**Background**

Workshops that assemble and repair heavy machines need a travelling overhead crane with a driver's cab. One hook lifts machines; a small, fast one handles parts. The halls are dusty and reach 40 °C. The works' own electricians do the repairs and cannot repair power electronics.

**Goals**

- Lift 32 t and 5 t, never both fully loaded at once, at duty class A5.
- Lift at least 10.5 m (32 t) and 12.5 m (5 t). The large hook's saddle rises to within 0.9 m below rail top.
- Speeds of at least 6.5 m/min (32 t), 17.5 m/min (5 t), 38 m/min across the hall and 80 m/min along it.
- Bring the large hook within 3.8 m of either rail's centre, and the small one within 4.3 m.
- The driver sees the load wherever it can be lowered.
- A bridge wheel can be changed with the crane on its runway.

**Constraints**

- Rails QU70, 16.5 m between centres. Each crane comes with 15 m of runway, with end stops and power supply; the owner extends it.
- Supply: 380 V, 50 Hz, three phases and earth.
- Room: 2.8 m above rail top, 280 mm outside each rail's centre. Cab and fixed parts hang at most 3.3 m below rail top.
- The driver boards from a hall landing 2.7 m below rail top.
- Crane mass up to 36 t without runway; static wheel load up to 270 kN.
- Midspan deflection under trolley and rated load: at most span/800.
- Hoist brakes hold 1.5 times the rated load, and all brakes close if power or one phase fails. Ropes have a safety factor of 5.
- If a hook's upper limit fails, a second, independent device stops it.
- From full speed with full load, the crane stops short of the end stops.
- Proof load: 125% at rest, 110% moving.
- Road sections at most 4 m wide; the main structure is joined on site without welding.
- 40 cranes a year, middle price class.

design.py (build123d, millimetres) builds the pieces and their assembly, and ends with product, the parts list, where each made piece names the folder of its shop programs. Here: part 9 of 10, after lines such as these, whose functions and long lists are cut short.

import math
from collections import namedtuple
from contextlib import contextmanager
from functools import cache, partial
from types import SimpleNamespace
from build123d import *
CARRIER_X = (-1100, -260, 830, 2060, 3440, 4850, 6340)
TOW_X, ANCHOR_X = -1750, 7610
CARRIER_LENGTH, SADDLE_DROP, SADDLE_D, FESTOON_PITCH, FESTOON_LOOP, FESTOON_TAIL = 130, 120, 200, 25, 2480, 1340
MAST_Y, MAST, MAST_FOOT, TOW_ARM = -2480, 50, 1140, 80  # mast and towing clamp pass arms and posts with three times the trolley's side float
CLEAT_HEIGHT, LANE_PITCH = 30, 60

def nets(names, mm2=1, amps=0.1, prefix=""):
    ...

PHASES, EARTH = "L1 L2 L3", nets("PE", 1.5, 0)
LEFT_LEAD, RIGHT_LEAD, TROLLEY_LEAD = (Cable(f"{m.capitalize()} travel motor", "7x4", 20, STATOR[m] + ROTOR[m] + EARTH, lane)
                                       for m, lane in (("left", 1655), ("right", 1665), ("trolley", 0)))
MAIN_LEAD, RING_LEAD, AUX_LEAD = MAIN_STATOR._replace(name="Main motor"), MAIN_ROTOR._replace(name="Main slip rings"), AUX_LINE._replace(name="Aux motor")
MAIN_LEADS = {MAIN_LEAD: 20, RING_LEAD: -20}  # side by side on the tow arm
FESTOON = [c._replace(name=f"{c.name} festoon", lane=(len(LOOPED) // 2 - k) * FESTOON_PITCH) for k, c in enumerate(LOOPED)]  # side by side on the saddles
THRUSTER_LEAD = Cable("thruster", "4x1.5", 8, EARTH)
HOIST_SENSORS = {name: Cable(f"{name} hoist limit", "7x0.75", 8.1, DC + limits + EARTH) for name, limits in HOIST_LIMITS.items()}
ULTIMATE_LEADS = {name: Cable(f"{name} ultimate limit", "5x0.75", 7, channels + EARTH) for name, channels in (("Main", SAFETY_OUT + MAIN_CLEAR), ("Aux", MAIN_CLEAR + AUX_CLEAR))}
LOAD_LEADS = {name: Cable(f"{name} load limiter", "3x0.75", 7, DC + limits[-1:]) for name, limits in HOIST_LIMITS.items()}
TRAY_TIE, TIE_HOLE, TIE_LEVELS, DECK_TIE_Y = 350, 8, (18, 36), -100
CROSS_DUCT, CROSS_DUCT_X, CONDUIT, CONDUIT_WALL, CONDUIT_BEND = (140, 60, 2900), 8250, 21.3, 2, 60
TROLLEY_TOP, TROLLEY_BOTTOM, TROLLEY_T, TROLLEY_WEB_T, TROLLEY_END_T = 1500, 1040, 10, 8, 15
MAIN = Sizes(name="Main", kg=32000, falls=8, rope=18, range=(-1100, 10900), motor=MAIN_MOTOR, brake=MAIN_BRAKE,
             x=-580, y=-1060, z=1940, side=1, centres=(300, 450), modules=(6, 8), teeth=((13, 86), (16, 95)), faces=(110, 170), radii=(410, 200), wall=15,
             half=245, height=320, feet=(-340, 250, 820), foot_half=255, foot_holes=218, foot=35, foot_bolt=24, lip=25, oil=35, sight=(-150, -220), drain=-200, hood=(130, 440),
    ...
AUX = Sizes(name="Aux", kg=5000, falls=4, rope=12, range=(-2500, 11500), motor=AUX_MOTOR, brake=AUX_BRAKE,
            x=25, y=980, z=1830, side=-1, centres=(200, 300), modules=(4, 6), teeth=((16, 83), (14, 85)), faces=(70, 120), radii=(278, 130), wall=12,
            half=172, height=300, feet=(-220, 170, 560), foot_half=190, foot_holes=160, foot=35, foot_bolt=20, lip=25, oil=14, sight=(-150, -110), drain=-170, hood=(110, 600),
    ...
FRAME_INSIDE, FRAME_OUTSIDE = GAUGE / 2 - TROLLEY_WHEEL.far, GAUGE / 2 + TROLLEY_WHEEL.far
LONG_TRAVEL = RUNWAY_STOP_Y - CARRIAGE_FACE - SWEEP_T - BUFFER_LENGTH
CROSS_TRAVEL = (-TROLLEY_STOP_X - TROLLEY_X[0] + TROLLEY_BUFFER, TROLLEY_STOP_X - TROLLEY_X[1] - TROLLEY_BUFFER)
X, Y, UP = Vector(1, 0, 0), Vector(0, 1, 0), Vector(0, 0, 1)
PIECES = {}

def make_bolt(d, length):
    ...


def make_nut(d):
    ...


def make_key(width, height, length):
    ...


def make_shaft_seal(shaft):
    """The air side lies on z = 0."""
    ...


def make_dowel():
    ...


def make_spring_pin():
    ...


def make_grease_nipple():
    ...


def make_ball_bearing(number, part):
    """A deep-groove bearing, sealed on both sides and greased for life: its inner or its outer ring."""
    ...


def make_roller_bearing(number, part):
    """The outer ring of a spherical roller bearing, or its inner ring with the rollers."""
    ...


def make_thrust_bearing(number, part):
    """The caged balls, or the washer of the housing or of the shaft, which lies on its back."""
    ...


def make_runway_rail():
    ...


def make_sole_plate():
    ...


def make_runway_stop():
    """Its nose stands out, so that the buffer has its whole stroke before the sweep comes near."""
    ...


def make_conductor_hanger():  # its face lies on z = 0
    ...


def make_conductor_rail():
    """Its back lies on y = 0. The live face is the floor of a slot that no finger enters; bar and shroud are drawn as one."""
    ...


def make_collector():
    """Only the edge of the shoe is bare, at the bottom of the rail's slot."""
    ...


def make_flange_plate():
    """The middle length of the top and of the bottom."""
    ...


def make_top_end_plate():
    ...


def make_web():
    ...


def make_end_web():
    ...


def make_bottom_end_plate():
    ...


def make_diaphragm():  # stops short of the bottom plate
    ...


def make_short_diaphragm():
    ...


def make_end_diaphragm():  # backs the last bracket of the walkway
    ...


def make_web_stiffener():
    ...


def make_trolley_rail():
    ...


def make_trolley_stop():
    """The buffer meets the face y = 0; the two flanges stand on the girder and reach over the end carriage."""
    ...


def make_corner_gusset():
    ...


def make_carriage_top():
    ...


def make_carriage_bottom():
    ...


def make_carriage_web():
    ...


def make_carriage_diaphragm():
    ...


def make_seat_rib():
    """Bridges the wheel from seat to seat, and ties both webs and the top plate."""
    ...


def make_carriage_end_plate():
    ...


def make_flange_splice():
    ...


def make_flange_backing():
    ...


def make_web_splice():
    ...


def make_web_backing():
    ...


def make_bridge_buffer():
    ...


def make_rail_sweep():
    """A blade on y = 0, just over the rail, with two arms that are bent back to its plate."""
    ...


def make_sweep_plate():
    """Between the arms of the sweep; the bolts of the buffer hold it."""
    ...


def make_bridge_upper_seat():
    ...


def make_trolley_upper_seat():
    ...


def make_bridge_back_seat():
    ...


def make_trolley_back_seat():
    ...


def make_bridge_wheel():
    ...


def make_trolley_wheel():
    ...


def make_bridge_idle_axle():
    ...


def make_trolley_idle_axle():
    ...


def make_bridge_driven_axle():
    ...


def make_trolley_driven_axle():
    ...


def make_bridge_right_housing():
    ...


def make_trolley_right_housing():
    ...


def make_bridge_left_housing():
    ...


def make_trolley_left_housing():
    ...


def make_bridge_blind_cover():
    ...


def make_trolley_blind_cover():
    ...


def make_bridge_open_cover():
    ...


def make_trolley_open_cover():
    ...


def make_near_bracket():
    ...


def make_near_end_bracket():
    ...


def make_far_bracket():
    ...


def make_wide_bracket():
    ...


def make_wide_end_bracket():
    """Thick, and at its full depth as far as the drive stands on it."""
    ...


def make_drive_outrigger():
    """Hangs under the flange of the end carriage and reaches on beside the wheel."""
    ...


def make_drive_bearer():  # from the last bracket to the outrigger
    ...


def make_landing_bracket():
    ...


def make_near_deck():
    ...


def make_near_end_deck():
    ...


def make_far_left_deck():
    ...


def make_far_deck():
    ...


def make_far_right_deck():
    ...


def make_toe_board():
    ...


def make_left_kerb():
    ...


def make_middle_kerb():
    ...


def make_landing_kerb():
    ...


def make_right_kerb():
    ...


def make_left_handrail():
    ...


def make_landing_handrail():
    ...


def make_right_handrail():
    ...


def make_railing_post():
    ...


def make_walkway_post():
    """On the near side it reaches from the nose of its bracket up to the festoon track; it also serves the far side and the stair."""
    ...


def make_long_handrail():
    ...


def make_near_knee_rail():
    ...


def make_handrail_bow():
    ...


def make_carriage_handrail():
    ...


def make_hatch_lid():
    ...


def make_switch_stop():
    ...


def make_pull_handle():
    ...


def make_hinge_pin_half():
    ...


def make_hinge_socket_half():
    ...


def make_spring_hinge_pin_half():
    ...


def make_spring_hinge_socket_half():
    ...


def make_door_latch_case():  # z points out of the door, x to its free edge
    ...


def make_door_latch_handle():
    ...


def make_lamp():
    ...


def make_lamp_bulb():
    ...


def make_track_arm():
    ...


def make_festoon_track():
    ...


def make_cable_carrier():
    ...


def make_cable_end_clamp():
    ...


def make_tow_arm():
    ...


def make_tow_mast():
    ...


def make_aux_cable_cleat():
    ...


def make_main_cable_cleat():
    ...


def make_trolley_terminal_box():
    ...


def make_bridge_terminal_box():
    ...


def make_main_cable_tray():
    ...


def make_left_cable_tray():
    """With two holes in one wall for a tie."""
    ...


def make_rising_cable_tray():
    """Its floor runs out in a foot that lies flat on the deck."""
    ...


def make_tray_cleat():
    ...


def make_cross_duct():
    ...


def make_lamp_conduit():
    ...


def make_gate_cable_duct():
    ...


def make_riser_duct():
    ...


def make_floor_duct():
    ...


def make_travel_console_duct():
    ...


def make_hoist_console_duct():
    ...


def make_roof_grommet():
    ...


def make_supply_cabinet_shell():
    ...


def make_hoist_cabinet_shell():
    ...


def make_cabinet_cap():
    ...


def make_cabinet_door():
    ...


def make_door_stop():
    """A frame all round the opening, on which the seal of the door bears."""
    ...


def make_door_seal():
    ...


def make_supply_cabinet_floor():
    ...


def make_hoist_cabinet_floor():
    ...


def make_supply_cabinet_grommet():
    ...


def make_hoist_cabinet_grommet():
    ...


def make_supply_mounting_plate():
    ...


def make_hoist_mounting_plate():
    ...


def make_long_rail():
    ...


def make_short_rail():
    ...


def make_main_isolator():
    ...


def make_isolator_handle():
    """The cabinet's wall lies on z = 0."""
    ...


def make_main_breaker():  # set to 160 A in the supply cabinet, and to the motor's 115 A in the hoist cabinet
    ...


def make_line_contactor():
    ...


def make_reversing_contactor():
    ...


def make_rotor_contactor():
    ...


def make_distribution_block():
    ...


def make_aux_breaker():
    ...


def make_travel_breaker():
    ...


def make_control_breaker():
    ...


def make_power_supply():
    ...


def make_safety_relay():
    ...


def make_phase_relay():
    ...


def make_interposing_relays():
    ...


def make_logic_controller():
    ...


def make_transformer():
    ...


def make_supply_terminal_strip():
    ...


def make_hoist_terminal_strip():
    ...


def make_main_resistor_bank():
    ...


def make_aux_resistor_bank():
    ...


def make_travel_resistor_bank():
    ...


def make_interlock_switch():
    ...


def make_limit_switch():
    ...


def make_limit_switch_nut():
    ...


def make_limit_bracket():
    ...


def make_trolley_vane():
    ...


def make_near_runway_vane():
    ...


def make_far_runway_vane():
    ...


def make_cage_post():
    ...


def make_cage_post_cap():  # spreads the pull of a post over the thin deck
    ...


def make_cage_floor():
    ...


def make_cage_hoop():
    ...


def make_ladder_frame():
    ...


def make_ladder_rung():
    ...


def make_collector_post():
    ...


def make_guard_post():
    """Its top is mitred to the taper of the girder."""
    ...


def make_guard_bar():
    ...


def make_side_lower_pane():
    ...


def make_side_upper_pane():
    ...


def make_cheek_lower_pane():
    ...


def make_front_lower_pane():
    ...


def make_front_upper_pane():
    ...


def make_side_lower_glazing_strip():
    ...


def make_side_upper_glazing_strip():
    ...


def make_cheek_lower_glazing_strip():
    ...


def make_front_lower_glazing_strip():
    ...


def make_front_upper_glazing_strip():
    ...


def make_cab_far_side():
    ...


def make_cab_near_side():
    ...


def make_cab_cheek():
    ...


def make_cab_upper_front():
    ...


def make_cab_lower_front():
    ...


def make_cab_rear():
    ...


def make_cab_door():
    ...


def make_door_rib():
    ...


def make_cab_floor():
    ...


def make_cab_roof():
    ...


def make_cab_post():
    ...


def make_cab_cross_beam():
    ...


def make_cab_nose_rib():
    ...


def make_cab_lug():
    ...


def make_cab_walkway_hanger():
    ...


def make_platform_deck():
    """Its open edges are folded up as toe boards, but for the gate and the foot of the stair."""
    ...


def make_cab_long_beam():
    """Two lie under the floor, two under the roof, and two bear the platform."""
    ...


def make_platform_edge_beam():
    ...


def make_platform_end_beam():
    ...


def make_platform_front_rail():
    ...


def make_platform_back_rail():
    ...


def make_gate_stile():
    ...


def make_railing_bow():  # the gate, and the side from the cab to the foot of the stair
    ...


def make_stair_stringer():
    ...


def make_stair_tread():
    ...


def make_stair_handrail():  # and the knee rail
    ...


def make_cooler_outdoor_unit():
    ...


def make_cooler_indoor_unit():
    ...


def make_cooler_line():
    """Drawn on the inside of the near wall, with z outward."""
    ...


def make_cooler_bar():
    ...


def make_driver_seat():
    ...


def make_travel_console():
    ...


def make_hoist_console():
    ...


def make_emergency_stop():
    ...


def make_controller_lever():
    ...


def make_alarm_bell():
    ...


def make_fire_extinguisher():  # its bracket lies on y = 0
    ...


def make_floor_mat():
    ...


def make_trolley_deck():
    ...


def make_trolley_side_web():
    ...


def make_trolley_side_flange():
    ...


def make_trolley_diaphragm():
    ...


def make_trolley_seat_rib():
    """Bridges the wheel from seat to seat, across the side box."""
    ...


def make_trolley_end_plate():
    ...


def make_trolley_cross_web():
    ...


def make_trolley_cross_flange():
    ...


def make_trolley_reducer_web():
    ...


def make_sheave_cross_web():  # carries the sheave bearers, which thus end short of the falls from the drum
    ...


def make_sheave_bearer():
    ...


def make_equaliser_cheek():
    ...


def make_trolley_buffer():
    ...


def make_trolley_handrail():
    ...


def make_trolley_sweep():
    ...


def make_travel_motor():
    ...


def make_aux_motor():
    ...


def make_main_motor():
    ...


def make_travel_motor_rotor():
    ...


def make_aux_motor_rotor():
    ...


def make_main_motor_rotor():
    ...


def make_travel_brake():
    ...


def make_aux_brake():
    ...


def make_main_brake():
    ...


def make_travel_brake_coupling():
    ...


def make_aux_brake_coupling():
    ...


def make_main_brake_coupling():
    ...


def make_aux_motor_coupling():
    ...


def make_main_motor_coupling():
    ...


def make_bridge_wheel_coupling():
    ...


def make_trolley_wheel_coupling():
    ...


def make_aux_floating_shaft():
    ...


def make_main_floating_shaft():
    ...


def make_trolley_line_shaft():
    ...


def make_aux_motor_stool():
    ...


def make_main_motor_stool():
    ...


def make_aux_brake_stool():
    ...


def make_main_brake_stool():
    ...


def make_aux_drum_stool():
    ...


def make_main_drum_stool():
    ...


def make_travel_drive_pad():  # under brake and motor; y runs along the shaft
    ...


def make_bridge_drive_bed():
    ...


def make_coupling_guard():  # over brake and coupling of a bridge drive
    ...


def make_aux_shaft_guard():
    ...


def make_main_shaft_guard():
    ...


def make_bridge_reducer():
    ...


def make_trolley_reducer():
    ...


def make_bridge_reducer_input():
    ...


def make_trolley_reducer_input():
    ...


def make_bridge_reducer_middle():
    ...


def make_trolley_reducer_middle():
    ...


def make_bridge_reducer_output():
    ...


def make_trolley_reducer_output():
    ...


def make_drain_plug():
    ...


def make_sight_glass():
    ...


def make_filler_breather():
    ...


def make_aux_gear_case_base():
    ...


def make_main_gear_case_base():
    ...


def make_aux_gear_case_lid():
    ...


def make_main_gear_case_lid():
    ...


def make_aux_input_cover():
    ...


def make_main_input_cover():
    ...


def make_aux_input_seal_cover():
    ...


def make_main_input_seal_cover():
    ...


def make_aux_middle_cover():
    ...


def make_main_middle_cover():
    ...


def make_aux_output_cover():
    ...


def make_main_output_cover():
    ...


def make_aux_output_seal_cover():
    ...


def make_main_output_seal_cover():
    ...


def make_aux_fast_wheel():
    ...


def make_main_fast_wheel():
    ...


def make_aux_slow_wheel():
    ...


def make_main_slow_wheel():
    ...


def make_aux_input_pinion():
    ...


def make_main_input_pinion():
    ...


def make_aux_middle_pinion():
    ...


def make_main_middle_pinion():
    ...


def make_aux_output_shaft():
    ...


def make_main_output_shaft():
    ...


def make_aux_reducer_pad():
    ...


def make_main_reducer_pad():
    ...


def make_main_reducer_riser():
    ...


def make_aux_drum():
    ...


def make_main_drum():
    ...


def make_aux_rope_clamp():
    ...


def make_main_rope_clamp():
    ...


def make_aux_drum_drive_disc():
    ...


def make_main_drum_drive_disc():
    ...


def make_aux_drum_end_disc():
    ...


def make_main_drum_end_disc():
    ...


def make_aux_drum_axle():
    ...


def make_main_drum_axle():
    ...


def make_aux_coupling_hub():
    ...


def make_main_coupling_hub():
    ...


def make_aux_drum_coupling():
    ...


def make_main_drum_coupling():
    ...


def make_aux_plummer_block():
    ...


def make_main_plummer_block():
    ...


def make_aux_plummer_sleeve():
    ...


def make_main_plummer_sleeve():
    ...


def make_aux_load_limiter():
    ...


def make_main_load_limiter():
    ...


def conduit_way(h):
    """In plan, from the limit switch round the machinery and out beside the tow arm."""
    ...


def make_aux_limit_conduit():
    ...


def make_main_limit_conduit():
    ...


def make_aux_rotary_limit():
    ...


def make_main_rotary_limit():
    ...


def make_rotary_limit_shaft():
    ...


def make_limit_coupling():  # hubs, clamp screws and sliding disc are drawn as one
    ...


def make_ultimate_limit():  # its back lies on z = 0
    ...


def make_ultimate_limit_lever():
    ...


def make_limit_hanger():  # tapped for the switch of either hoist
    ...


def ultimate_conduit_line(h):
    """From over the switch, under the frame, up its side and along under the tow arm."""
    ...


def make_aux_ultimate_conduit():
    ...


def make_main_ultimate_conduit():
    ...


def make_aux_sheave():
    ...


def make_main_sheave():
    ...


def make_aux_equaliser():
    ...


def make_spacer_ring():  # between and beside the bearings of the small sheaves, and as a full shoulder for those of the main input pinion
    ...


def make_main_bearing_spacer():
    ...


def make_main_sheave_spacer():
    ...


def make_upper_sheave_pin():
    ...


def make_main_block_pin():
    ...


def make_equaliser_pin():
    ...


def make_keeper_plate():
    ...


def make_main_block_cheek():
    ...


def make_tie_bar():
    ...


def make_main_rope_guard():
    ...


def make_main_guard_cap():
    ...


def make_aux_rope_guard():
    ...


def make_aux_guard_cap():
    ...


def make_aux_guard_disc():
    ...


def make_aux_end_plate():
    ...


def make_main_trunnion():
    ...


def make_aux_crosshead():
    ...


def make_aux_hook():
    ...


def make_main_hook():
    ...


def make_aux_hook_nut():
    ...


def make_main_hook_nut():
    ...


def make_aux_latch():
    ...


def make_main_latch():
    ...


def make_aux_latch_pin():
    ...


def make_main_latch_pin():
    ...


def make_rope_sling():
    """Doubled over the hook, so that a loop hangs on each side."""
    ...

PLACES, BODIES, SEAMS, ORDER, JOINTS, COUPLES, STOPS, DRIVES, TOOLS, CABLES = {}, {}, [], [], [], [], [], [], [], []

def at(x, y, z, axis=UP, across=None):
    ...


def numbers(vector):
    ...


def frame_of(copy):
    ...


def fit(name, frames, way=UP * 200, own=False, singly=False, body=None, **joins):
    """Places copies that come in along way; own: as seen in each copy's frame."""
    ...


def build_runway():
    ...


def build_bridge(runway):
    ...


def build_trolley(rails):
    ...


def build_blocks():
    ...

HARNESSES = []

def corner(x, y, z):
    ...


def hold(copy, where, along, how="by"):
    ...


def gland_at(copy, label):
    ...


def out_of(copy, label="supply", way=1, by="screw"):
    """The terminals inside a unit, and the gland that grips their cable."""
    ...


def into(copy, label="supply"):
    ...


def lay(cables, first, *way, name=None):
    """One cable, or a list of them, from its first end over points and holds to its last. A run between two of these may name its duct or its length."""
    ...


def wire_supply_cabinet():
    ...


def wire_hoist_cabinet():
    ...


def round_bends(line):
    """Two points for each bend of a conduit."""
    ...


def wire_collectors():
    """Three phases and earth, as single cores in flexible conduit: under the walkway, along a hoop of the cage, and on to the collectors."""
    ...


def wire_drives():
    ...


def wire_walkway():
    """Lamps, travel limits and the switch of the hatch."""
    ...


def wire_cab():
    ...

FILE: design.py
def wire_bridge():
    """Cabinets and consoles come wired; their cables are drawn in when cab and stair hang, before the cabinets get their fronts."""
    for wire_up in (wire_supply_cabinet, wire_hoist_cabinet, wire_collectors, wire_drives, wire_walkway, wire_cab):
        wire_up()
    for harness in HARNESSES:
        harness.setdefault("after", "@stair")
        for end in harness["ends"].values():
            if end["on"].endswith("console-1"):
                end["after"] = "Cooler line-1"  # before the cab gets its roof


# ---------------------------------------------------------------- festoon, and the cables on the trolley
def festoon_saddles():
    """From the trolley to the fixed end: body, copy, and the crown of its saddle."""
    bodies = ["trolley", *(f"carrier {k + 1}" for k in range(len(CARRIER_X))), "bridge"]
    copies = [next(c for c in BODIES[body] if c.startswith("Cable ")) for body in bodies]
    return [(body, copy, frame_of(copy).position - UP * SADDLE_DROP) for body, copy in zip(bodies, copies)]


def loop_points(a, b):
    sag = 0.45 * math.sqrt(FESTOON_LOOP ** 2 - (b.X - a.X) ** 2)
    return [a + (b - a) * share - UP * sag * depth for share, depth in ((0.2, 0.65), (0.5, 1), (0.8, 0.65))]


def tow_rope():
    """Draws the carriers along, so that their cables bear no pull.
    It is cut to 2400 between each two carriers, 80 shorter than their cable loop, and is drawn without this slack."""
    return {"d": 4, "finish": "blackened steel", "through": [[body, numbers(middle + UP * (SADDLE_DROP - 14)), numbers(X)] for body, _, middle in festoon_saddles()]}


def wire_festoon():
    for c in FESTOON:
        clamps = [(copy, middle + Vector(0, c.lane, c.d / 2)) for _, copy, middle in festoon_saddles()]
        first, start = clamps[0]
        way = [start + Vector(-140, -170, -130), start + Vector(-310, -90, -130), start + Vector(-230, -10, -10), hold(first, start, X)]
        for (_, a), (copy, b) in zip(clamps, clamps[1:]):
            way += [FESTOON_LOOP, *loop_points(a, b), hold(copy, b, X)]
        lay(c, *out_of("Trolley terminal box-1", c), *way, FESTOON_TAIL, *into("Bridge terminal box-1", c))


def wire_trolley():
    """From the back of the terminal box along the tow arm, then over the deck and through the stool of the main brake."""
    def cleat(kind, x, y, along, on="Trolley deck-1", z=TROLLEY_TOP):
        copy, = fit(f"{kind} cable cleat", [at(x, y, z + CLEAT_HEIGHT, along)], UP * 15, body="trolley", weld=[on])
        return hold(copy, frame_of(copy).position, along)

    box, edge, low = "Trolley terminal box-1", 20 - FRAME_OUTSIDE, TROLLEY_TOP + CLEAT_HEIGHT
    reach = round(edge - MAST_Y + MAST / 2 - 10)
    c, x = TROLLEY_LEAD, conduit_way(MAIN)[1][0]
    first = hold("Main limit conduit-1", corner(x, edge - 120, TROLLEY_TOP + CONDUIT + c.d / 2), Y, "tie")
    second = hold("Trolley deck-1", corner(x - LANE_PITCH, DECK_TIE_Y, TROLLEY_TOP + c.d / 2), Y, "tie")
    lay(c, *out_of(box, c), reach - 115, first, 1335, second, 905, *into("Travel motor-3", ("supply", -1)))
    twins = cleat("Main", TOW_X, edge, Y, "Tow arm-1", TROLLEY_TOP + TOW_ARM), cleat("Main", TOW_X, -200, Y)
    for (c, x), use, tail in zip(MAIN_LEADS.items(), ("supply", "rings"), (1130, 1200)):
        first, second = ({**twin, "at": numbers(Vector(twin["at"]) + X * x)} for twin in twins)
        lay(c, *out_of(box, c), reach, first, 1120, second, tail, *into("Main motor-1", (use, 1)))
    c, x = AUX_LEAD, TOW_X + LANE_PITCH
    lay(c, *out_of(box, c), reach, cleat("Aux", x, edge, Y), corner(x + 50, -650, low), cleat("Aux", -1200, -480, X), 1260, corner(-600, -775, low),
        cleat("Aux", -60, -775, X), 845, cleat("Aux", 780, -775, X), 825, *into("Aux motor-1", ("supply", 1)))


def wire_hoist_limits():
    """From each load limiter to the limit switch of its drum, and on through a conduit to the terminal box."""
    box, z = "Trolley terminal box-1", TROLLEY_TOP + CONDUIT / 2
    for h in (MAIN, AUX):
        c, cell, switch = HOIST_SENSORS[h.name], f"{h.name} load limiter-1", f"{h.name} rotary limit-1"
        start, end = gland_at(cell, "supply").position, gland_at(switch, "cell").position
        lay(LOAD_LEADS[h.name], *out_of(cell, by="lead"), Vector(end.X, (start.Y + 3 * end.Y) / 4, start.Z + 6), *into(switch, "cell"))
        (x, y, _), (mouth, elbow, out) = gland_at(switch, "supply").position, (corner(u, v, z) for u, v in conduit_way(h))
        bend = [elbow + Vector(1 - math.sin(a), math.cos(a) - 1) * CONDUIT_BEND for a in map(math.radians, range(0, 91, 30))]
        lay(c, *out_of(switch), f"{h.name} limit conduit-1", corner(x, y, z + 150), corner(x, (y + 3 * mouth.Y) / 4, z + 10), mouth + X * 60, *bend, out - Y * 25,
            gland_at(box, c).position + Y * 55, *into(box, c))


def wire_ultimate_limits():
    """Each has a cable and a conduit of its own to the terminal box."""
    box = "Trolley terminal box-1"
    for k, h in enumerate((MAIN, AUX), 1):
        c, switch, duct = ULTIMATE_LEADS[h.name], f"Ultimate limit-{k}", f"{h.name} ultimate conduit-1"
        (x, y, _), line = gland_at(switch, "supply").position, [frame_of(duct).position + Vector(p) for p in ultimate_conduit_line(h)]
        lay(c, *out_of(switch), duct, Vector(x, y, line[0].Z), *round_bends(line), line[-1] - Y * 30, gland_at(box, c).position + Y * 80, *into(box, c))


def wire_thrusters():
    """Each lies across the stator of its motor, behind fuses in the terminal box, so that the brake sets whenever the motor is off."""
    for motor_of, kind, k, side in (("left", "Travel", 1, -1), ("right", "Travel", 2, 1), ("trolley", "Travel", 3, -1), ("aux", "Aux", 1, 1), ("main", "Main", 1, 1)):
        c = THRUSTER_LEAD._replace(name=f"{motor_of.capitalize()} thruster", nets=nets("U V W", 1.5, 0.6, f"{motor_of} thruster ") + EARTH)
        box, thruster = (f"{kind} motor-{k}", ("thruster", side)), f"{kind} brake-{k}"
        start, end = gland_at(*box).position, gland_at(thruster, "supply").position
        lay(c, *out_of(*box), end + (start - end).normalized() * 60 + UP * 70, *into(thruster))


SOLES, RUNWAY_RAILS = build_runway()
build_trolley(build_bridge(RUNWAY_RAILS))
build_blocks()
wire_bridge()
wire_festoon()
wire_trolley()
wire_hoist_limits()
wire_ultimate_limits()
wire_thrusters()

SOLIDS, BOXES = {}, {}


def placed(name, piece):
    """The copies of a piece, where the order has put them."""
    box = piece.bounding_box(optimal=False)
    corners = [Pos(x, y, z) for x in (box.min.X, box.max.X) for y in (box.min.Y, box.max.Y) for z in (box.min.Z, box.max.Z)]
    for k, frame in enumerate(PLACES[name], 1):
        SOLIDS[f"{name}-{k}"] = frame * piece
        BOXES[f"{name}-{k}"] = [(min(v), max(v)) for v in zip(*((frame * corner).position for corner in corners))]
        yield SOLIDS[f"{name}-{k}"]


def joins(reach=0.6):
    """The pairs of each seam that touch."""
    pairs = {(*sorted((a, b)), how) for copies, others, how in SEAMS for a in copies for b in others
             if a != b and all(p[0] < q[1] + reach and q[0] < p[1] + reach for p, q in zip(BOXES[a], BOXES[b]))}
    return [[a, b, how] for a, b, how in sorted(pairs) if how != "weld" or SOLIDS[a].distance_to(SOLIDS[b]) < reach]


if __name__ == "__main__":
    assembly = Compound(children=[
        *placed("Sole plate", make_sole_plate()),  # Sole plate
        *placed("Runway rail", make_runway_rail()),  # Runway rail
        *placed("Runway stop", make_runway_stop()),  # Runway stop
        *placed("Near runway vane", make_near_runway_vane()),  # Near runway vane
        *placed("Far runway vane", make_far_runway_vane()),  # Far runway vane
        *placed("Conductor hanger", make_conductor_hanger()),  # Conductor hanger
        *placed("Conductor rail", make_conductor_rail()),  # Conductor rail
        *placed("Bolt M12x25", make_bolt(12, 25)),  # Bolt M12x25
        *placed("Flange plate", make_flange_plate()),  # Flange plate
        *placed("Top end plate", make_top_end_plate()),  # Top end plate
        *placed("Diaphragm", make_diaphragm()),  # Diaphragm
        *placed("Short diaphragm", make_short_diaphragm()),  # Short diaphragm
        *placed("End diaphragm", make_end_diaphragm()),  # End diaphragm
        *placed("Web", make_web()),  # Web
        *placed("End web", make_end_web()),  # End web
        *placed("Web stiffener", make_web_stiffener()),  # Web stiffener
        *placed("Bottom end plate", make_bottom_end_plate()),  # Bottom end plate
        *placed("Carriage top", make_carriage_top()),  # Carriage top
        *placed("Carriage diaphragm", make_carriage_diaphragm()),  # Carriage diaphragm
        *placed("Carriage web", make_carriage_web()),  # Carriage web
        *placed("Bridge upper seat", make_bridge_upper_seat()),  # Bridge upper seat
        *placed("Bridge back seat", make_bridge_back_seat()),  # Bridge back seat
        *placed("Seat rib", make_seat_rib()),  # Seat rib
        *placed("Carriage bottom", make_carriage_bottom()),  # Carriage bottom
        *placed("Carriage end plate", make_carriage_end_plate()),  # Carriage end plate
        *placed("Flange backing", make_flange_backing()),  # Flange backing
        *placed("Web backing", make_web_backing()),  # Web backing
        *placed("Corner gusset", make_corner_gusset()),  # Corner gusset
        *placed("Trolley stop", make_trolley_stop()),  # Trolley stop
        *placed("Trolley rail", make_trolley_rail()),  # Trolley rail
        *placed("Bridge idle axle", make_bridge_idle_axle()),  # Bridge idle axle
        *placed("Key 32x18x140", make_key(32, 18, 140)),  # Key 32x18x140
        *placed("Bridge wheel", make_bridge_wheel()),  # Bridge wheel
        *placed("Bridge left housing", make_bridge_left_housing()),  # Bridge left housing
        *placed("Bearing 22320 inner", make_roller_bearing("22320", "inner")),  # Bearing 22320 inner
        *placed("Bearing 22320 outer", make_roller_bearing("22320", "outer")),  # Bearing 22320 outer
        *placed("Bridge blind cover", make_bridge_blind_cover()),  # Bridge blind cover
        *placed("Bridge right housing", make_bridge_right_housing()),  # Bridge right housing
        *placed("Grease nipple", make_grease_nipple()),  # Grease nipple
        *placed("Bolt M20x60", make_bolt(20, 60)),  # Bolt M20x60
        *placed("Sweep plate", make_sweep_plate()),  # Sweep plate
        *placed("Rail sweep", make_rail_sweep()),  # Rail sweep
        *placed("Bridge buffer", make_bridge_buffer()),  # Bridge buffer
        *placed("Bolt M12x40", make_bolt(12, 40)),  # Bolt M12x40
        *placed("Near end bracket", make_near_end_bracket()),  # Near end bracket
        *placed("Near bracket", make_near_bracket()),  # Near bracket
        *placed("Near deck", make_near_deck()),  # Near deck
        *placed("Near end deck", make_near_end_deck()),  # Near end deck
        *placed("Toe board", make_toe_board()),  # Toe board
        *placed("Walkway post", make_walkway_post()),  # Walkway post
        *placed("Near knee rail", make_near_knee_rail()),  # Near knee rail
        *placed("Long handrail", make_long_handrail()),  # Long handrail
        *placed("Handrail bow", make_handrail_bow()),  # Handrail bow
        *placed("Track arm", make_track_arm()),  # Track arm
        *placed("Festoon track", make_festoon_track()),  # Festoon track
        *placed("Cable carrier", make_cable_carrier()),  # Cable carrier
        *placed("Cable end clamp", make_cable_end_clamp()),  # Cable end clamp
        *placed("Bridge terminal box", make_bridge_terminal_box()),  # Bridge terminal box
        *placed("Bridge driven axle", make_bridge_driven_axle()),  # Bridge driven axle
        *placed("Bridge open cover", make_bridge_open_cover()),  # Bridge open cover
        *placed("Key 25x14x140", make_key(25, 14, 140)),  # Key 25x14x140
        *placed("Landing bracket", make_landing_bracket()),  # Landing bracket
        *placed("Wide end bracket", make_wide_end_bracket()),  # Wide end bracket
        *placed("Drive outrigger", make_drive_outrigger()),  # Drive outrigger
        *placed("Drive bearer", make_drive_bearer()),  # Drive bearer
        *placed("Far bracket", make_far_bracket()),  # Far bracket
        *placed("Wide bracket", make_wide_bracket()),  # Wide bracket
        *placed("Far left deck", make_far_left_deck()),  # Far left deck
        *placed("Far deck", make_far_deck()),  # Far deck
        *placed("Far right deck", make_far_right_deck()),  # Far right deck
        *placed("Middle kerb", make_middle_kerb()),  # Middle kerb
        *placed("Left kerb", make_left_kerb()),  # Left kerb
        *placed("Landing kerb", make_landing_kerb()),  # Landing kerb
        *placed("Right kerb", make_right_kerb()),  # Right kerb
        *placed("Left handrail", make_left_handrail()),  # Left handrail
        *placed("Landing handrail", make_landing_handrail()),  # Landing handrail
        *placed("Right handrail", make_right_handrail()),  # Right handrail
        *placed("Bridge drive bed", make_bridge_drive_bed()),  # Bridge drive bed
        *placed("Bridge wheel coupling", make_bridge_wheel_coupling()),  # Bridge wheel coupling
        *placed("Bridge reducer input", make_bridge_reducer_input()),  # Bridge reducer input
        *placed("Bridge reducer middle", make_bridge_reducer_middle()),  # Bridge reducer middle
        *placed("Bridge reducer output", make_bridge_reducer_output()),  # Bridge reducer output
        *placed("Bridge reducer", make_bridge_reducer()),  # Bridge reducer
        *placed("Bolt M16x50", make_bolt(16, 50)),  # Bolt M16x50
        *placed("Travel drive pad", make_travel_drive_pad()),  # Travel drive pad
        *placed("Travel brake", make_travel_brake()),  # Travel brake
        *placed("Travel brake coupling", make_travel_brake_coupling()),  # Travel brake coupling
        *placed("Travel motor", make_travel_motor()),  # Travel motor
        *placed("Travel motor rotor", make_travel_motor_rotor()),  # Travel motor rotor
        *placed("Coupling guard", make_coupling_guard()),  # Coupling guard
        *placed("Bolt M8x12", make_bolt(8, 12)),  # Bolt M8x12
        *placed("Flange splice", make_flange_splice()),  # Flange splice
        *placed("Web splice", make_web_splice()),  # Web splice
        *placed("Railing post", make_railing_post()),  # Railing post
        *placed("Carriage handrail", make_carriage_handrail()),  # Carriage handrail
        *placed("Main cable tray", make_main_cable_tray()),  # Main cable tray
        *placed("Left cable tray", make_left_cable_tray()),  # Left cable tray
        *placed("Rising cable tray", make_rising_cable_tray()),  # Rising cable tray
        *placed("Tray cleat", make_tray_cleat()),  # Tray cleat
        *placed("Cross duct", make_cross_duct()),  # Cross duct
        *placed("Lamp conduit", make_lamp_conduit()),  # Lamp conduit
        *placed("Supply cabinet shell", make_supply_cabinet_shell()),  # Supply cabinet shell
        *placed("Supply cabinet floor", make_supply_cabinet_floor()),  # Supply cabinet floor
        *placed("Cabinet cap", make_cabinet_cap()),  # Cabinet cap
        *placed("Supply mounting plate", make_supply_mounting_plate()),  # Supply mounting plate
        *placed("Long rail", make_long_rail()),  # Long rail
        *placed("Short rail", make_short_rail()),  # Short rail
        *placed("Main isolator", make_main_isolator()),  # Main isolator
        *placed("Isolator handle", make_isolator_handle()),  # Isolator handle
        *placed("Main breaker", make_main_breaker()),  # Main breaker
        *placed("Line contactor", make_line_contactor()),  # Line contactor
        *placed("Transformer", make_transformer()),  # Transformer
        *placed("Bolt M6x10", make_bolt(6, 10)),  # Bolt M6x10
        *placed("Distribution block", make_distribution_block()),  # Distribution block
        *placed("Aux breaker", make_aux_breaker()),  # Aux breaker
        *placed("Travel breaker", make_travel_breaker()),  # Travel breaker
        *placed("Phase relay", make_phase_relay()),  # Phase relay
        *placed("Interposing relays", make_interposing_relays()),  # Interposing relays
        *placed("Control breaker", make_control_breaker()),  # Control breaker
        *placed("Power supply", make_power_supply()),  # Power supply
        *placed("Safety relay", make_safety_relay()),  # Safety relay
        *placed("Logic controller", make_logic_controller()),  # Logic controller
        *placed("Supply terminal strip", make_supply_terminal_strip()),  # Supply terminal strip
        *placed("Supply cabinet grommet", make_supply_cabinet_grommet()),  # Supply cabinet grommet
        *placed("Hoist cabinet shell", make_hoist_cabinet_shell()),  # Hoist cabinet shell

        *placed("Hoist cabinet floor", make_hoist_cabinet_floor()),  # Hoist cabinet floor
        *placed("Hoist mounting plate", make_hoist_mounting_plate()),  # Hoist mounting plate
        *placed("Reversing contactor", make_reversing_contactor()),  # Reversing contactor
        *placed("Rotor contactor", make_rotor_contactor()),  # Rotor contactor
        *placed("Hoist terminal strip", make_hoist_terminal_strip()),  # Hoist terminal strip
        *placed("Hoist cabinet grommet", make_hoist_cabinet_grommet()),  # Hoist cabinet grommet
        *placed("Main resistor bank", make_main_resistor_bank()),  # Main resistor bank
        *placed("Aux resistor bank", make_aux_resistor_bank()),  # Aux resistor bank
        *placed("Travel resistor bank", make_travel_resistor_bank()),  # Travel resistor bank
        *placed("Nut M12", make_nut(12)),  # Nut M12
        *placed("Lamp", make_lamp()),  # Lamp
        *placed("Lamp bulb", make_lamp_bulb()),  # Lamp bulb
        *placed("Nut M16", make_nut(16)),  # Nut M16
        *placed("Limit switch", make_limit_switch()),  # Limit switch
        *placed("Limit switch nut", make_limit_switch_nut()),  # Limit switch nut
        *placed("Limit bracket", make_limit_bracket()),  # Limit bracket
        *placed("Cage floor", make_cage_floor()),  # Cage floor
        *placed("Cage post", make_cage_post()),  # Cage post
        *placed("Cage hoop", make_cage_hoop()),  # Cage hoop
        *placed("Collector post", make_collector_post()),  # Collector post
        *placed("Ladder frame", make_ladder_frame()),  # Ladder frame
        *placed("Ladder rung", make_ladder_rung()),  # Ladder rung
        *placed("Cage post cap", make_cage_post_cap()),  # Cage post cap
        *placed("Collector", make_collector()),  # Collector
        *placed("Guard post", make_guard_post()),  # Guard post
        *placed("Guard bar", make_guard_bar()),  # Guard bar
        *placed("Switch stop", make_switch_stop()),  # Switch stop
        *placed("Interlock switch", make_interlock_switch()),  # Interlock switch
        *placed("Hatch lid", make_hatch_lid()),  # Hatch lid
        *placed("Pull handle", make_pull_handle()),  # Pull handle
        *placed("Hinge pin half", make_hinge_pin_half()),  # Hinge pin half
        *placed("Hinge socket half", make_hinge_socket_half()),  # Hinge socket half
        *placed("Cab walkway hanger", make_cab_walkway_hanger()),  # Cab walkway hanger
        *placed("Cab floor", make_cab_floor()),  # Cab floor
        *placed("Cab cross beam", make_cab_cross_beam()),  # Cab cross beam
        *placed("Cab nose rib", make_cab_nose_rib()),  # Cab nose rib
        *placed("Cab post", make_cab_post()),  # Cab post
        *placed("Cab long beam", make_cab_long_beam()),  # Cab long beam
        *placed("Cab near side", make_cab_near_side()),  # Cab near side
        *placed("Cab cheek", make_cab_cheek()),  # Cab cheek
        *placed("Cab far side", make_cab_far_side()),  # Cab far side
        *placed("Cab lower front", make_cab_lower_front()),  # Cab lower front
        *placed("Cab upper front", make_cab_upper_front()),  # Cab upper front
        *placed("Cab rear", make_cab_rear()),  # Cab rear
        *placed("Platform edge beam", make_platform_edge_beam()),  # Platform edge beam
        *placed("Platform end beam", make_platform_end_beam()),  # Platform end beam
        *placed("Platform deck", make_platform_deck()),  # Platform deck
        *placed("Railing bow", make_railing_bow()),  # Railing bow
        *placed("Platform front rail", make_platform_front_rail()),  # Platform front rail
        *placed("Platform back rail", make_platform_back_rail()),  # Platform back rail
        *placed("Gate cable duct", make_gate_cable_duct()),  # Gate cable duct
        *placed("Gate stile", make_gate_stile()),  # Gate stile
        *placed("Spring hinge pin half", make_spring_hinge_pin_half()),  # Spring hinge pin half
        *placed("Spring hinge socket half", make_spring_hinge_socket_half()),  # Spring hinge socket half
        *placed("Door rib", make_door_rib()),  # Door rib
        *placed("Cab door", make_cab_door()),  # Cab door
        *placed("Door latch handle", make_door_latch_handle()),  # Door latch handle
        *placed("Door latch case", make_door_latch_case()),  # Door latch case
        *placed("Alarm bell", make_alarm_bell()),  # Alarm bell
        *placed("Riser duct", make_riser_duct()),  # Riser duct
        *placed("Floor duct", make_floor_duct()),  # Floor duct
        *placed("Travel console duct", make_travel_console_duct()),  # Travel console duct
        *placed("Hoist console duct", make_hoist_console_duct()),  # Hoist console duct
        *placed("Floor mat", make_floor_mat()),  # Floor mat
        *placed("Fire extinguisher", make_fire_extinguisher()),  # Fire extinguisher
        *placed("Driver seat", make_driver_seat()),  # Driver seat
        *placed("Travel console", make_travel_console()),  # Travel console
        *placed("Controller lever", make_controller_lever()),  # Controller lever
        *placed("Hoist console", make_hoist_console()),  # Hoist console
        *placed("Emergency stop", make_emergency_stop()),  # Emergency stop
        *placed("Cooler outdoor unit", make_cooler_outdoor_unit()),  # Cooler outdoor unit
        *placed("Cooler bar", make_cooler_bar()),  # Cooler bar
        *placed("Cooler indoor unit", make_cooler_indoor_unit()),  # Cooler indoor unit
        *placed("Cooler line", make_cooler_line()),  # Cooler line
        *placed("Cab roof", make_cab_roof()),  # Cab roof
        *placed("Cab lug", make_cab_lug()),  # Cab lug
        *placed("Roof grommet", make_roof_grommet()),  # Roof grommet
        *placed("Side lower glazing strip", make_side_lower_glazing_strip()),  # Side lower glazing strip
        *placed("Side lower pane", make_side_lower_pane()),  # Side lower pane
        *placed("Side upper glazing strip", make_side_upper_glazing_strip()),  # Side upper glazing strip
        *placed("Side upper pane", make_side_upper_pane()),  # Side upper pane
        *placed("Cheek lower glazing strip", make_cheek_lower_glazing_strip()),  # Cheek lower glazing strip
        *placed("Cheek lower pane", make_cheek_lower_pane()),  # Cheek lower pane
        *placed("Front lower glazing strip", make_front_lower_glazing_strip()),  # Front lower glazing strip
        *placed("Front lower pane", make_front_lower_pane()),  # Front lower pane
        *placed("Front upper glazing strip", make_front_upper_glazing_strip()),  # Front upper glazing strip
        *placed("Front upper pane", make_front_upper_pane()),  # Front upper pane
        *placed("Stair stringer", make_stair_stringer()),  # Stair stringer
        *placed("Stair tread", make_stair_tread()),  # Stair tread
        *placed("Stair handrail", make_stair_handrail()),  # Stair handrail
        *placed("Door stop", make_door_stop()),  # Door stop
        *placed("Cabinet door", make_cabinet_door()),  # Cabinet door
        *placed("Door seal", make_door_seal()),  # Door seal
        *placed("Trolley deck", make_trolley_deck()),  # Trolley deck
        *placed("Trolley diaphragm", make_trolley_diaphragm()),  # Trolley diaphragm
        *placed("Trolley side web", make_trolley_side_web()),  # Trolley side web
        *placed("Trolley seat rib", make_trolley_seat_rib()),  # Trolley seat rib
        *placed("Trolley upper seat", make_trolley_upper_seat()),  # Trolley upper seat
        *placed("Trolley back seat", make_trolley_back_seat()),  # Trolley back seat
        *placed("Trolley cross web", make_trolley_cross_web()),  # Trolley cross web
        *placed("Sheave cross web", make_sheave_cross_web()),  # Sheave cross web
        *placed("Trolley reducer web", make_trolley_reducer_web()),  # Trolley reducer web
        *placed("Sheave bearer", make_sheave_bearer()),  # Sheave bearer
        *placed("Trolley side flange", make_trolley_side_flange()),  # Trolley side flange
        *placed("Trolley cross flange", make_trolley_cross_flange()),  # Trolley cross flange
        *placed("Trolley vane", make_trolley_vane()),  # Trolley vane
        *placed("Equaliser cheek", make_equaliser_cheek()),  # Equaliser cheek
        *placed("Trolley end plate", make_trolley_end_plate()),  # Trolley end plate
        *placed("Trolley sweep", make_trolley_sweep()),  # Trolley sweep
        *placed("Trolley handrail", make_trolley_handrail()),  # Trolley handrail
        *placed("Main limit conduit", make_main_limit_conduit()),  # Main limit conduit
        *placed("Aux limit conduit", make_aux_limit_conduit()),  # Aux limit conduit
        *placed("Trolley reducer input", make_trolley_reducer_input()),  # Trolley reducer input
        *placed("Trolley reducer middle", make_trolley_reducer_middle()),  # Trolley reducer middle
        *placed("Trolley reducer output", make_trolley_reducer_output()),  # Trolley reducer output
        *placed("Trolley reducer", make_trolley_reducer()),  # Trolley reducer
        *placed("Trolley wheel coupling", make_trolley_wheel_coupling()),  # Trolley wheel coupling
        *placed("Trolley line shaft", make_trolley_line_shaft()),  # Trolley line shaft
        *placed("Key 20x12x90", make_key(20, 12, 90)),  # Key 20x12x90
        *placed("Trolley driven axle", make_trolley_driven_axle()),  # Trolley driven axle
        *placed("Key 25x14x100", make_key(25, 14, 100)),  # Key 25x14x100
        *placed("Trolley wheel", make_trolley_wheel()),  # Trolley wheel
        *placed("Trolley left housing", make_trolley_left_housing()),  # Trolley left housing
        *placed("Bearing 22316 inner", make_roller_bearing("22316", "inner")),  # Bearing 22316 inner
        *placed("Bearing 22316 outer", make_roller_bearing("22316", "outer")),  # Bearing 22316 outer
        *placed("Trolley blind cover", make_trolley_blind_cover()),  # Trolley blind cover
        *placed("Trolley right housing", make_trolley_right_housing()),  # Trolley right housing
        *placed("Trolley open cover", make_trolley_open_cover()),  # Trolley open cover
        *placed("Trolley idle axle", make_trolley_idle_axle()),  # Trolley idle axle
        *placed("Aux reducer pad", make_aux_reducer_pad()),  # Aux reducer pad
        *placed("Aux brake stool", make_aux_brake_stool()),  # Aux brake stool
        *placed("Aux motor stool", make_aux_motor_stool()),  # Aux motor stool
        *placed("Aux drum stool", make_aux_drum_stool()),  # Aux drum stool
        *placed("Aux load limiter", make_aux_load_limiter()),  # Aux load limiter
        *placed("Aux gear case base", make_aux_gear_case_base()),  # Aux gear case base
        *placed("Dowel", make_dowel()),  # Dowel
        *placed("Aux output shaft", make_aux_output_shaft()),  # Aux output shaft
        *placed("Key 28x16x100", make_key(28, 16, 100)),  # Key 28x16x100
        *placed("Aux slow wheel", make_aux_slow_wheel()),  # Aux slow wheel
        *placed("Bearing 22218 inner", make_roller_bearing("22218", "inner")),  # Bearing 22218 inner
        *placed("Bearing 22218 outer", make_roller_bearing("22218", "outer")),  # Bearing 22218 outer
        *placed("Aux output cover", make_aux_output_cover()),  # Aux output cover
        *placed("Aux output seal cover", make_aux_output_seal_cover()),  # Aux output seal cover
        *placed("Shaft seal 90", make_shaft_seal(90)),  # Shaft seal 90
        *placed("Aux middle pinion", make_aux_middle_pinion()),  # Aux middle pinion
        *placed("Key 20x12x56", make_key(20, 12, 56)),  # Key 20x12x56
        *placed("Aux fast wheel", make_aux_fast_wheel()),  # Aux fast wheel
        *placed("Bearing 22212 inner", make_roller_bearing("22212", "inner")),  # Bearing 22212 inner
        *placed("Bearing 22212 outer", make_roller_bearing("22212", "outer")),  # Bearing 22212 outer
        *placed("Aux middle cover", make_aux_middle_cover()),  # Aux middle cover
        *placed("Aux input pinion", make_aux_input_pinion()),  # Aux input pinion
        *placed("Bearing 22210 inner", make_roller_bearing("22210", "inner")),  # Bearing 22210 inner
        *placed("Bearing 22210 outer", make_roller_bearing("22210", "outer")),  # Bearing 22210 outer
        *placed("Aux input cover", make_aux_input_cover()),  # Aux input cover
        *placed("Aux input seal cover", make_aux_input_seal_cover()),  # Aux input seal cover
        *placed("Shaft seal 50", make_shaft_seal(50)),  # Shaft seal 50
        *placed("Aux gear case lid", make_aux_gear_case_lid()),  # Aux gear case lid
        *placed("Filler breather", make_filler_breather()),  # Filler breather
        *placed("Sight glass", make_sight_glass()),  # Sight glass
        *placed("Drain plug", make_drain_plug()),  # Drain plug
        *placed("Key 14x9x70", make_key(14, 9, 70)),  # Key 14x9x70
        *placed("Aux drum axle", make_aux_drum_axle()),  # Aux drum axle
        *placed("Aux drum end disc", make_aux_drum_end_disc()),  # Aux drum end disc
        *placed("Aux drum", make_aux_drum()),  # Aux drum
        *placed("Aux rope clamp", make_aux_rope_clamp()),  # Aux rope clamp
        *placed("Aux drum drive disc", make_aux_drum_drive_disc()),  # Aux drum drive disc
        *placed("Aux drum coupling", make_aux_drum_coupling()),  # Aux drum coupling
        *placed("Aux coupling hub", make_aux_coupling_hub()),  # Aux coupling hub
        *placed("Aux plummer block", make_aux_plummer_block()),  # Aux plummer block
        *placed("Aux plummer sleeve", make_aux_plummer_sleeve()),  # Aux plummer sleeve
        *placed("Aux rotary limit", make_aux_rotary_limit()),  # Aux rotary limit
        *placed("Rotary limit shaft", make_rotary_limit_shaft()),  # Rotary limit shaft
        *placed("Limit coupling", make_limit_coupling()),  # Limit coupling
        *placed("Limit hanger", make_limit_hanger()),  # Limit hanger
        *placed("Main ultimate conduit", make_main_ultimate_conduit()),  # Main ultimate conduit
        *placed("Aux ultimate conduit", make_aux_ultimate_conduit()),  # Aux ultimate conduit
        *placed("Ultimate limit", make_ultimate_limit()),  # Ultimate limit
        *placed("Ultimate limit lever", make_ultimate_limit_lever()),  # Ultimate limit lever
        *placed("Aux brake", make_aux_brake()),  # Aux brake
        *placed("Aux brake coupling", make_aux_brake_coupling()),  # Aux brake coupling
        *placed("Aux floating shaft", make_aux_floating_shaft()),  # Aux floating shaft
        *placed("Aux motor coupling", make_aux_motor_coupling()),  # Aux motor coupling
        *placed("Aux motor", make_aux_motor()),  # Aux motor
        *placed("Aux motor rotor", make_aux_motor_rotor()),  # Aux motor rotor
        *placed("Aux shaft guard", make_aux_shaft_guard()),  # Aux shaft guard
        *placed("Main reducer riser", make_main_reducer_riser()),  # Main reducer riser
        *placed("Main reducer pad", make_main_reducer_pad()),  # Main reducer pad
        *placed("Main brake stool", make_main_brake_stool()),  # Main brake stool
        *placed("Main motor stool", make_main_motor_stool()),  # Main motor stool
        *placed("Main drum stool", make_main_drum_stool()),  # Main drum stool
        *placed("Main load limiter", make_main_load_limiter()),  # Main load limiter
        *placed("Main gear case base", make_main_gear_case_base()),  # Main gear case base
        *placed("Main output shaft", make_main_output_shaft()),  # Main output shaft
        *placed("Key 40x22x160", make_key(40, 22, 160)),  # Key 40x22x160
        *placed("Main slow wheel", make_main_slow_wheel()),  # Main slow wheel
        *placed("Bearing 22228 inner", make_roller_bearing("22228", "inner")),  # Bearing 22228 inner
        *placed("Bearing 22228 outer", make_roller_bearing("22228", "outer")),  # Bearing 22228 outer
        *placed("Main output cover", make_main_output_cover()),  # Main output cover
        *placed("Main output seal cover", make_main_output_seal_cover()),  # Main output seal cover
        *placed("Shaft seal 140", make_shaft_seal(140)),  # Shaft seal 140
        *placed("Main middle pinion", make_main_middle_pinion()),  # Main middle pinion
        *placed("Main fast wheel", make_main_fast_wheel()),  # Main fast wheel
        *placed("Main middle cover", make_main_middle_cover()),  # Main middle cover
        *placed("Main input pinion", make_main_input_pinion()),  # Main input pinion
        *placed("Bearing 22312 inner", make_roller_bearing("22312", "inner")),  # Bearing 22312 inner
        *placed("Bearing 22312 outer", make_roller_bearing("22312", "outer")),  # Bearing 22312 outer
        *placed("Main input cover", make_main_input_cover()),  # Main input cover
        *placed("Main input seal cover", make_main_input_seal_cover()),  # Main input seal cover
        *placed("Shaft seal 60", make_shaft_seal(60)),  # Shaft seal 60
        *placed("Main gear case lid", make_main_gear_case_lid()),  # Main gear case lid
        *placed("Key 16x10x100", make_key(16, 10, 100)),  # Key 16x10x100
        *placed("Main drum axle", make_main_drum_axle()),  # Main drum axle
        *placed("Main drum end disc", make_main_drum_end_disc()),  # Main drum end disc
        *placed("Main drum", make_main_drum()),  # Main drum
        *placed("Main rope clamp", make_main_rope_clamp()),  # Main rope clamp
        *placed("Main drum drive disc", make_main_drum_drive_disc()),  # Main drum drive disc
        *placed("Main drum coupling", make_main_drum_coupling()),  # Main drum coupling
        *placed("Main coupling hub", make_main_coupling_hub()),  # Main coupling hub
        *placed("Main plummer block", make_main_plummer_block()),  # Main plummer block
        *placed("Main plummer sleeve", make_main_plummer_sleeve()),  # Main plummer sleeve
        *placed("Bolt M24x70", make_bolt(24, 70)),  # Bolt M24x70
        *placed("Main rotary limit", make_main_rotary_limit()),  # Main rotary limit
        *placed("Main brake", make_main_brake()),  # Main brake
        *placed("Main brake coupling", make_main_brake_coupling()),  # Main brake coupling
        *placed("Main floating shaft", make_main_floating_shaft()),  # Main floating shaft
        *placed("Main motor coupling", make_main_motor_coupling()),  # Main motor coupling
        *placed("Main motor", make_main_motor()),  # Main motor
        *placed("Main motor rotor", make_main_motor_rotor()),  # Main motor rotor
        *placed("Main shaft guard", make_main_shaft_guard()),  # Main shaft guard
        *placed("Main sheave", make_main_sheave()),  # Main sheave
        *placed("Bearing 6220 outer", make_ball_bearing("6220", "outer")),  # Bearing 6220 outer
        *placed("Bearing 6220 inner", make_ball_bearing("6220", "inner")),  # Bearing 6220 inner
        *placed("Main bearing spacer", make_main_bearing_spacer()),  # Main bearing spacer
        *placed("Main sheave spacer", make_main_sheave_spacer()),  # Main sheave spacer
        *placed("Upper sheave pin", make_upper_sheave_pin()),  # Upper sheave pin
        *placed("Keeper plate", make_keeper_plate()),  # Keeper plate
        *placed("Aux equaliser", make_aux_equaliser()),  # Aux equaliser
        *placed("Bearing 6212 outer", make_ball_bearing("6212", "outer")),  # Bearing 6212 outer
        *placed("Bearing 6212 inner", make_ball_bearing("6212", "inner")),  # Bearing 6212 inner
        *placed("Spacer ring", make_spacer_ring()),  # Spacer ring
        *placed("Equaliser pin", make_equaliser_pin()),  # Equaliser pin
        *placed("Trolley buffer", make_trolley_buffer()),  # Trolley buffer
        *placed("Tow arm", make_tow_arm()),  # Tow arm
        *placed("Tow mast", make_tow_mast()),  # Tow mast
        *placed("Trolley terminal box", make_trolley_terminal_box()),  # Trolley terminal box
        *placed("Main block cheek", make_main_block_cheek()),  # Main block cheek
        *placed("Main rope guard", make_main_rope_guard()),  # Main rope guard
        *placed("Main guard cap", make_main_guard_cap()),  # Main guard cap
        *placed("Main block pin", make_main_block_pin()),  # Main block pin
        *placed("Main trunnion", make_main_trunnion()),  # Main trunnion
        *placed("Main hook", make_main_hook()),  # Main hook
        *placed("Bearing 51220 housing", make_thrust_bearing("51220", "housing")),  # Bearing 51220 housing
        *placed("Bearing 51220 balls", make_thrust_bearing("51220", "balls")),  # Bearing 51220 balls
        *placed("Bearing 51220 shaft", make_thrust_bearing("51220", "shaft")),  # Bearing 51220 shaft
        *placed("Main hook nut", make_main_hook_nut()),  # Main hook nut
        *placed("Spring pin", make_spring_pin()),  # Spring pin
        *placed("Main latch", make_main_latch()),  # Main latch
        *placed("Main latch pin", make_main_latch_pin()),  # Main latch pin
        *placed("Tie bar", make_tie_bar()),  # Tie bar
        *placed("Aux crosshead", make_aux_crosshead()),  # Aux crosshead
        *placed("Aux hook", make_aux_hook()),  # Aux hook
        *placed("Bearing 51210 housing", make_thrust_bearing("51210", "housing")),  # Bearing 51210 housing
        *placed("Bearing 51210 balls", make_thrust_bearing("51210", "balls")),  # Bearing 51210 balls
        *placed("Bearing 51210 shaft", make_thrust_bearing("51210", "shaft")),  # Bearing 51210 shaft
        *placed("Aux hook nut", make_aux_hook_nut()),  # Aux hook nut
        *placed("Aux latch", make_aux_latch()),  # Aux latch
        *placed("Aux latch pin", make_aux_latch_pin()),  # Aux latch pin
        *placed("Aux guard disc", make_aux_guard_disc()),  # Aux guard disc
        *placed("Aux rope guard", make_aux_rope_guard()),  # Aux rope guard
        *placed("Aux guard cap", make_aux_guard_cap()),  # Aux guard cap
        *placed("Aux sheave", make_aux_sheave()),  # Aux sheave
        *placed("Aux end plate", make_aux_end_plate()),  # Aux end plate
        *placed("Rope sling", make_rope_sling()),  # Rope sling
        *placed("Aux cable cleat", make_aux_cable_cleat()),  # Aux cable cleat
        *placed("Main cable cleat", make_main_cable_cleat()),  # Main cable cleat
    ])

    product = {
        "name": "Double girder overhead crane 32/5 t, span 16.5 m, with cab",
        "yearly": 40,

        "pieces": PIECES,
        "bodies": BODIES,
        "joins": joins(),
        "joints": JOINTS,
        "couples": COUPLES,
        "stops": STOPS + [{"joint": "long travel", "at": -LONG_TRAVEL, "between": ["Bridge buffer-1", "Runway stop-1"]},
                          {"joint": "long travel", "at": LONG_TRAVEL, "between": ["Bridge buffer-3", "Runway stop-2"]},
                          {"joint": "cross travel", "at": CROSS_TRAVEL[0], "between": ["Trolley buffer-1", "Trolley stop-1"]},
                          {"joint": "cross travel", "at": CROSS_TRAVEL[1], "between": ["Trolley buffer-3", "Trolley stop-2"]}],
        "drives": DRIVES,
        "tools": TOOLS,
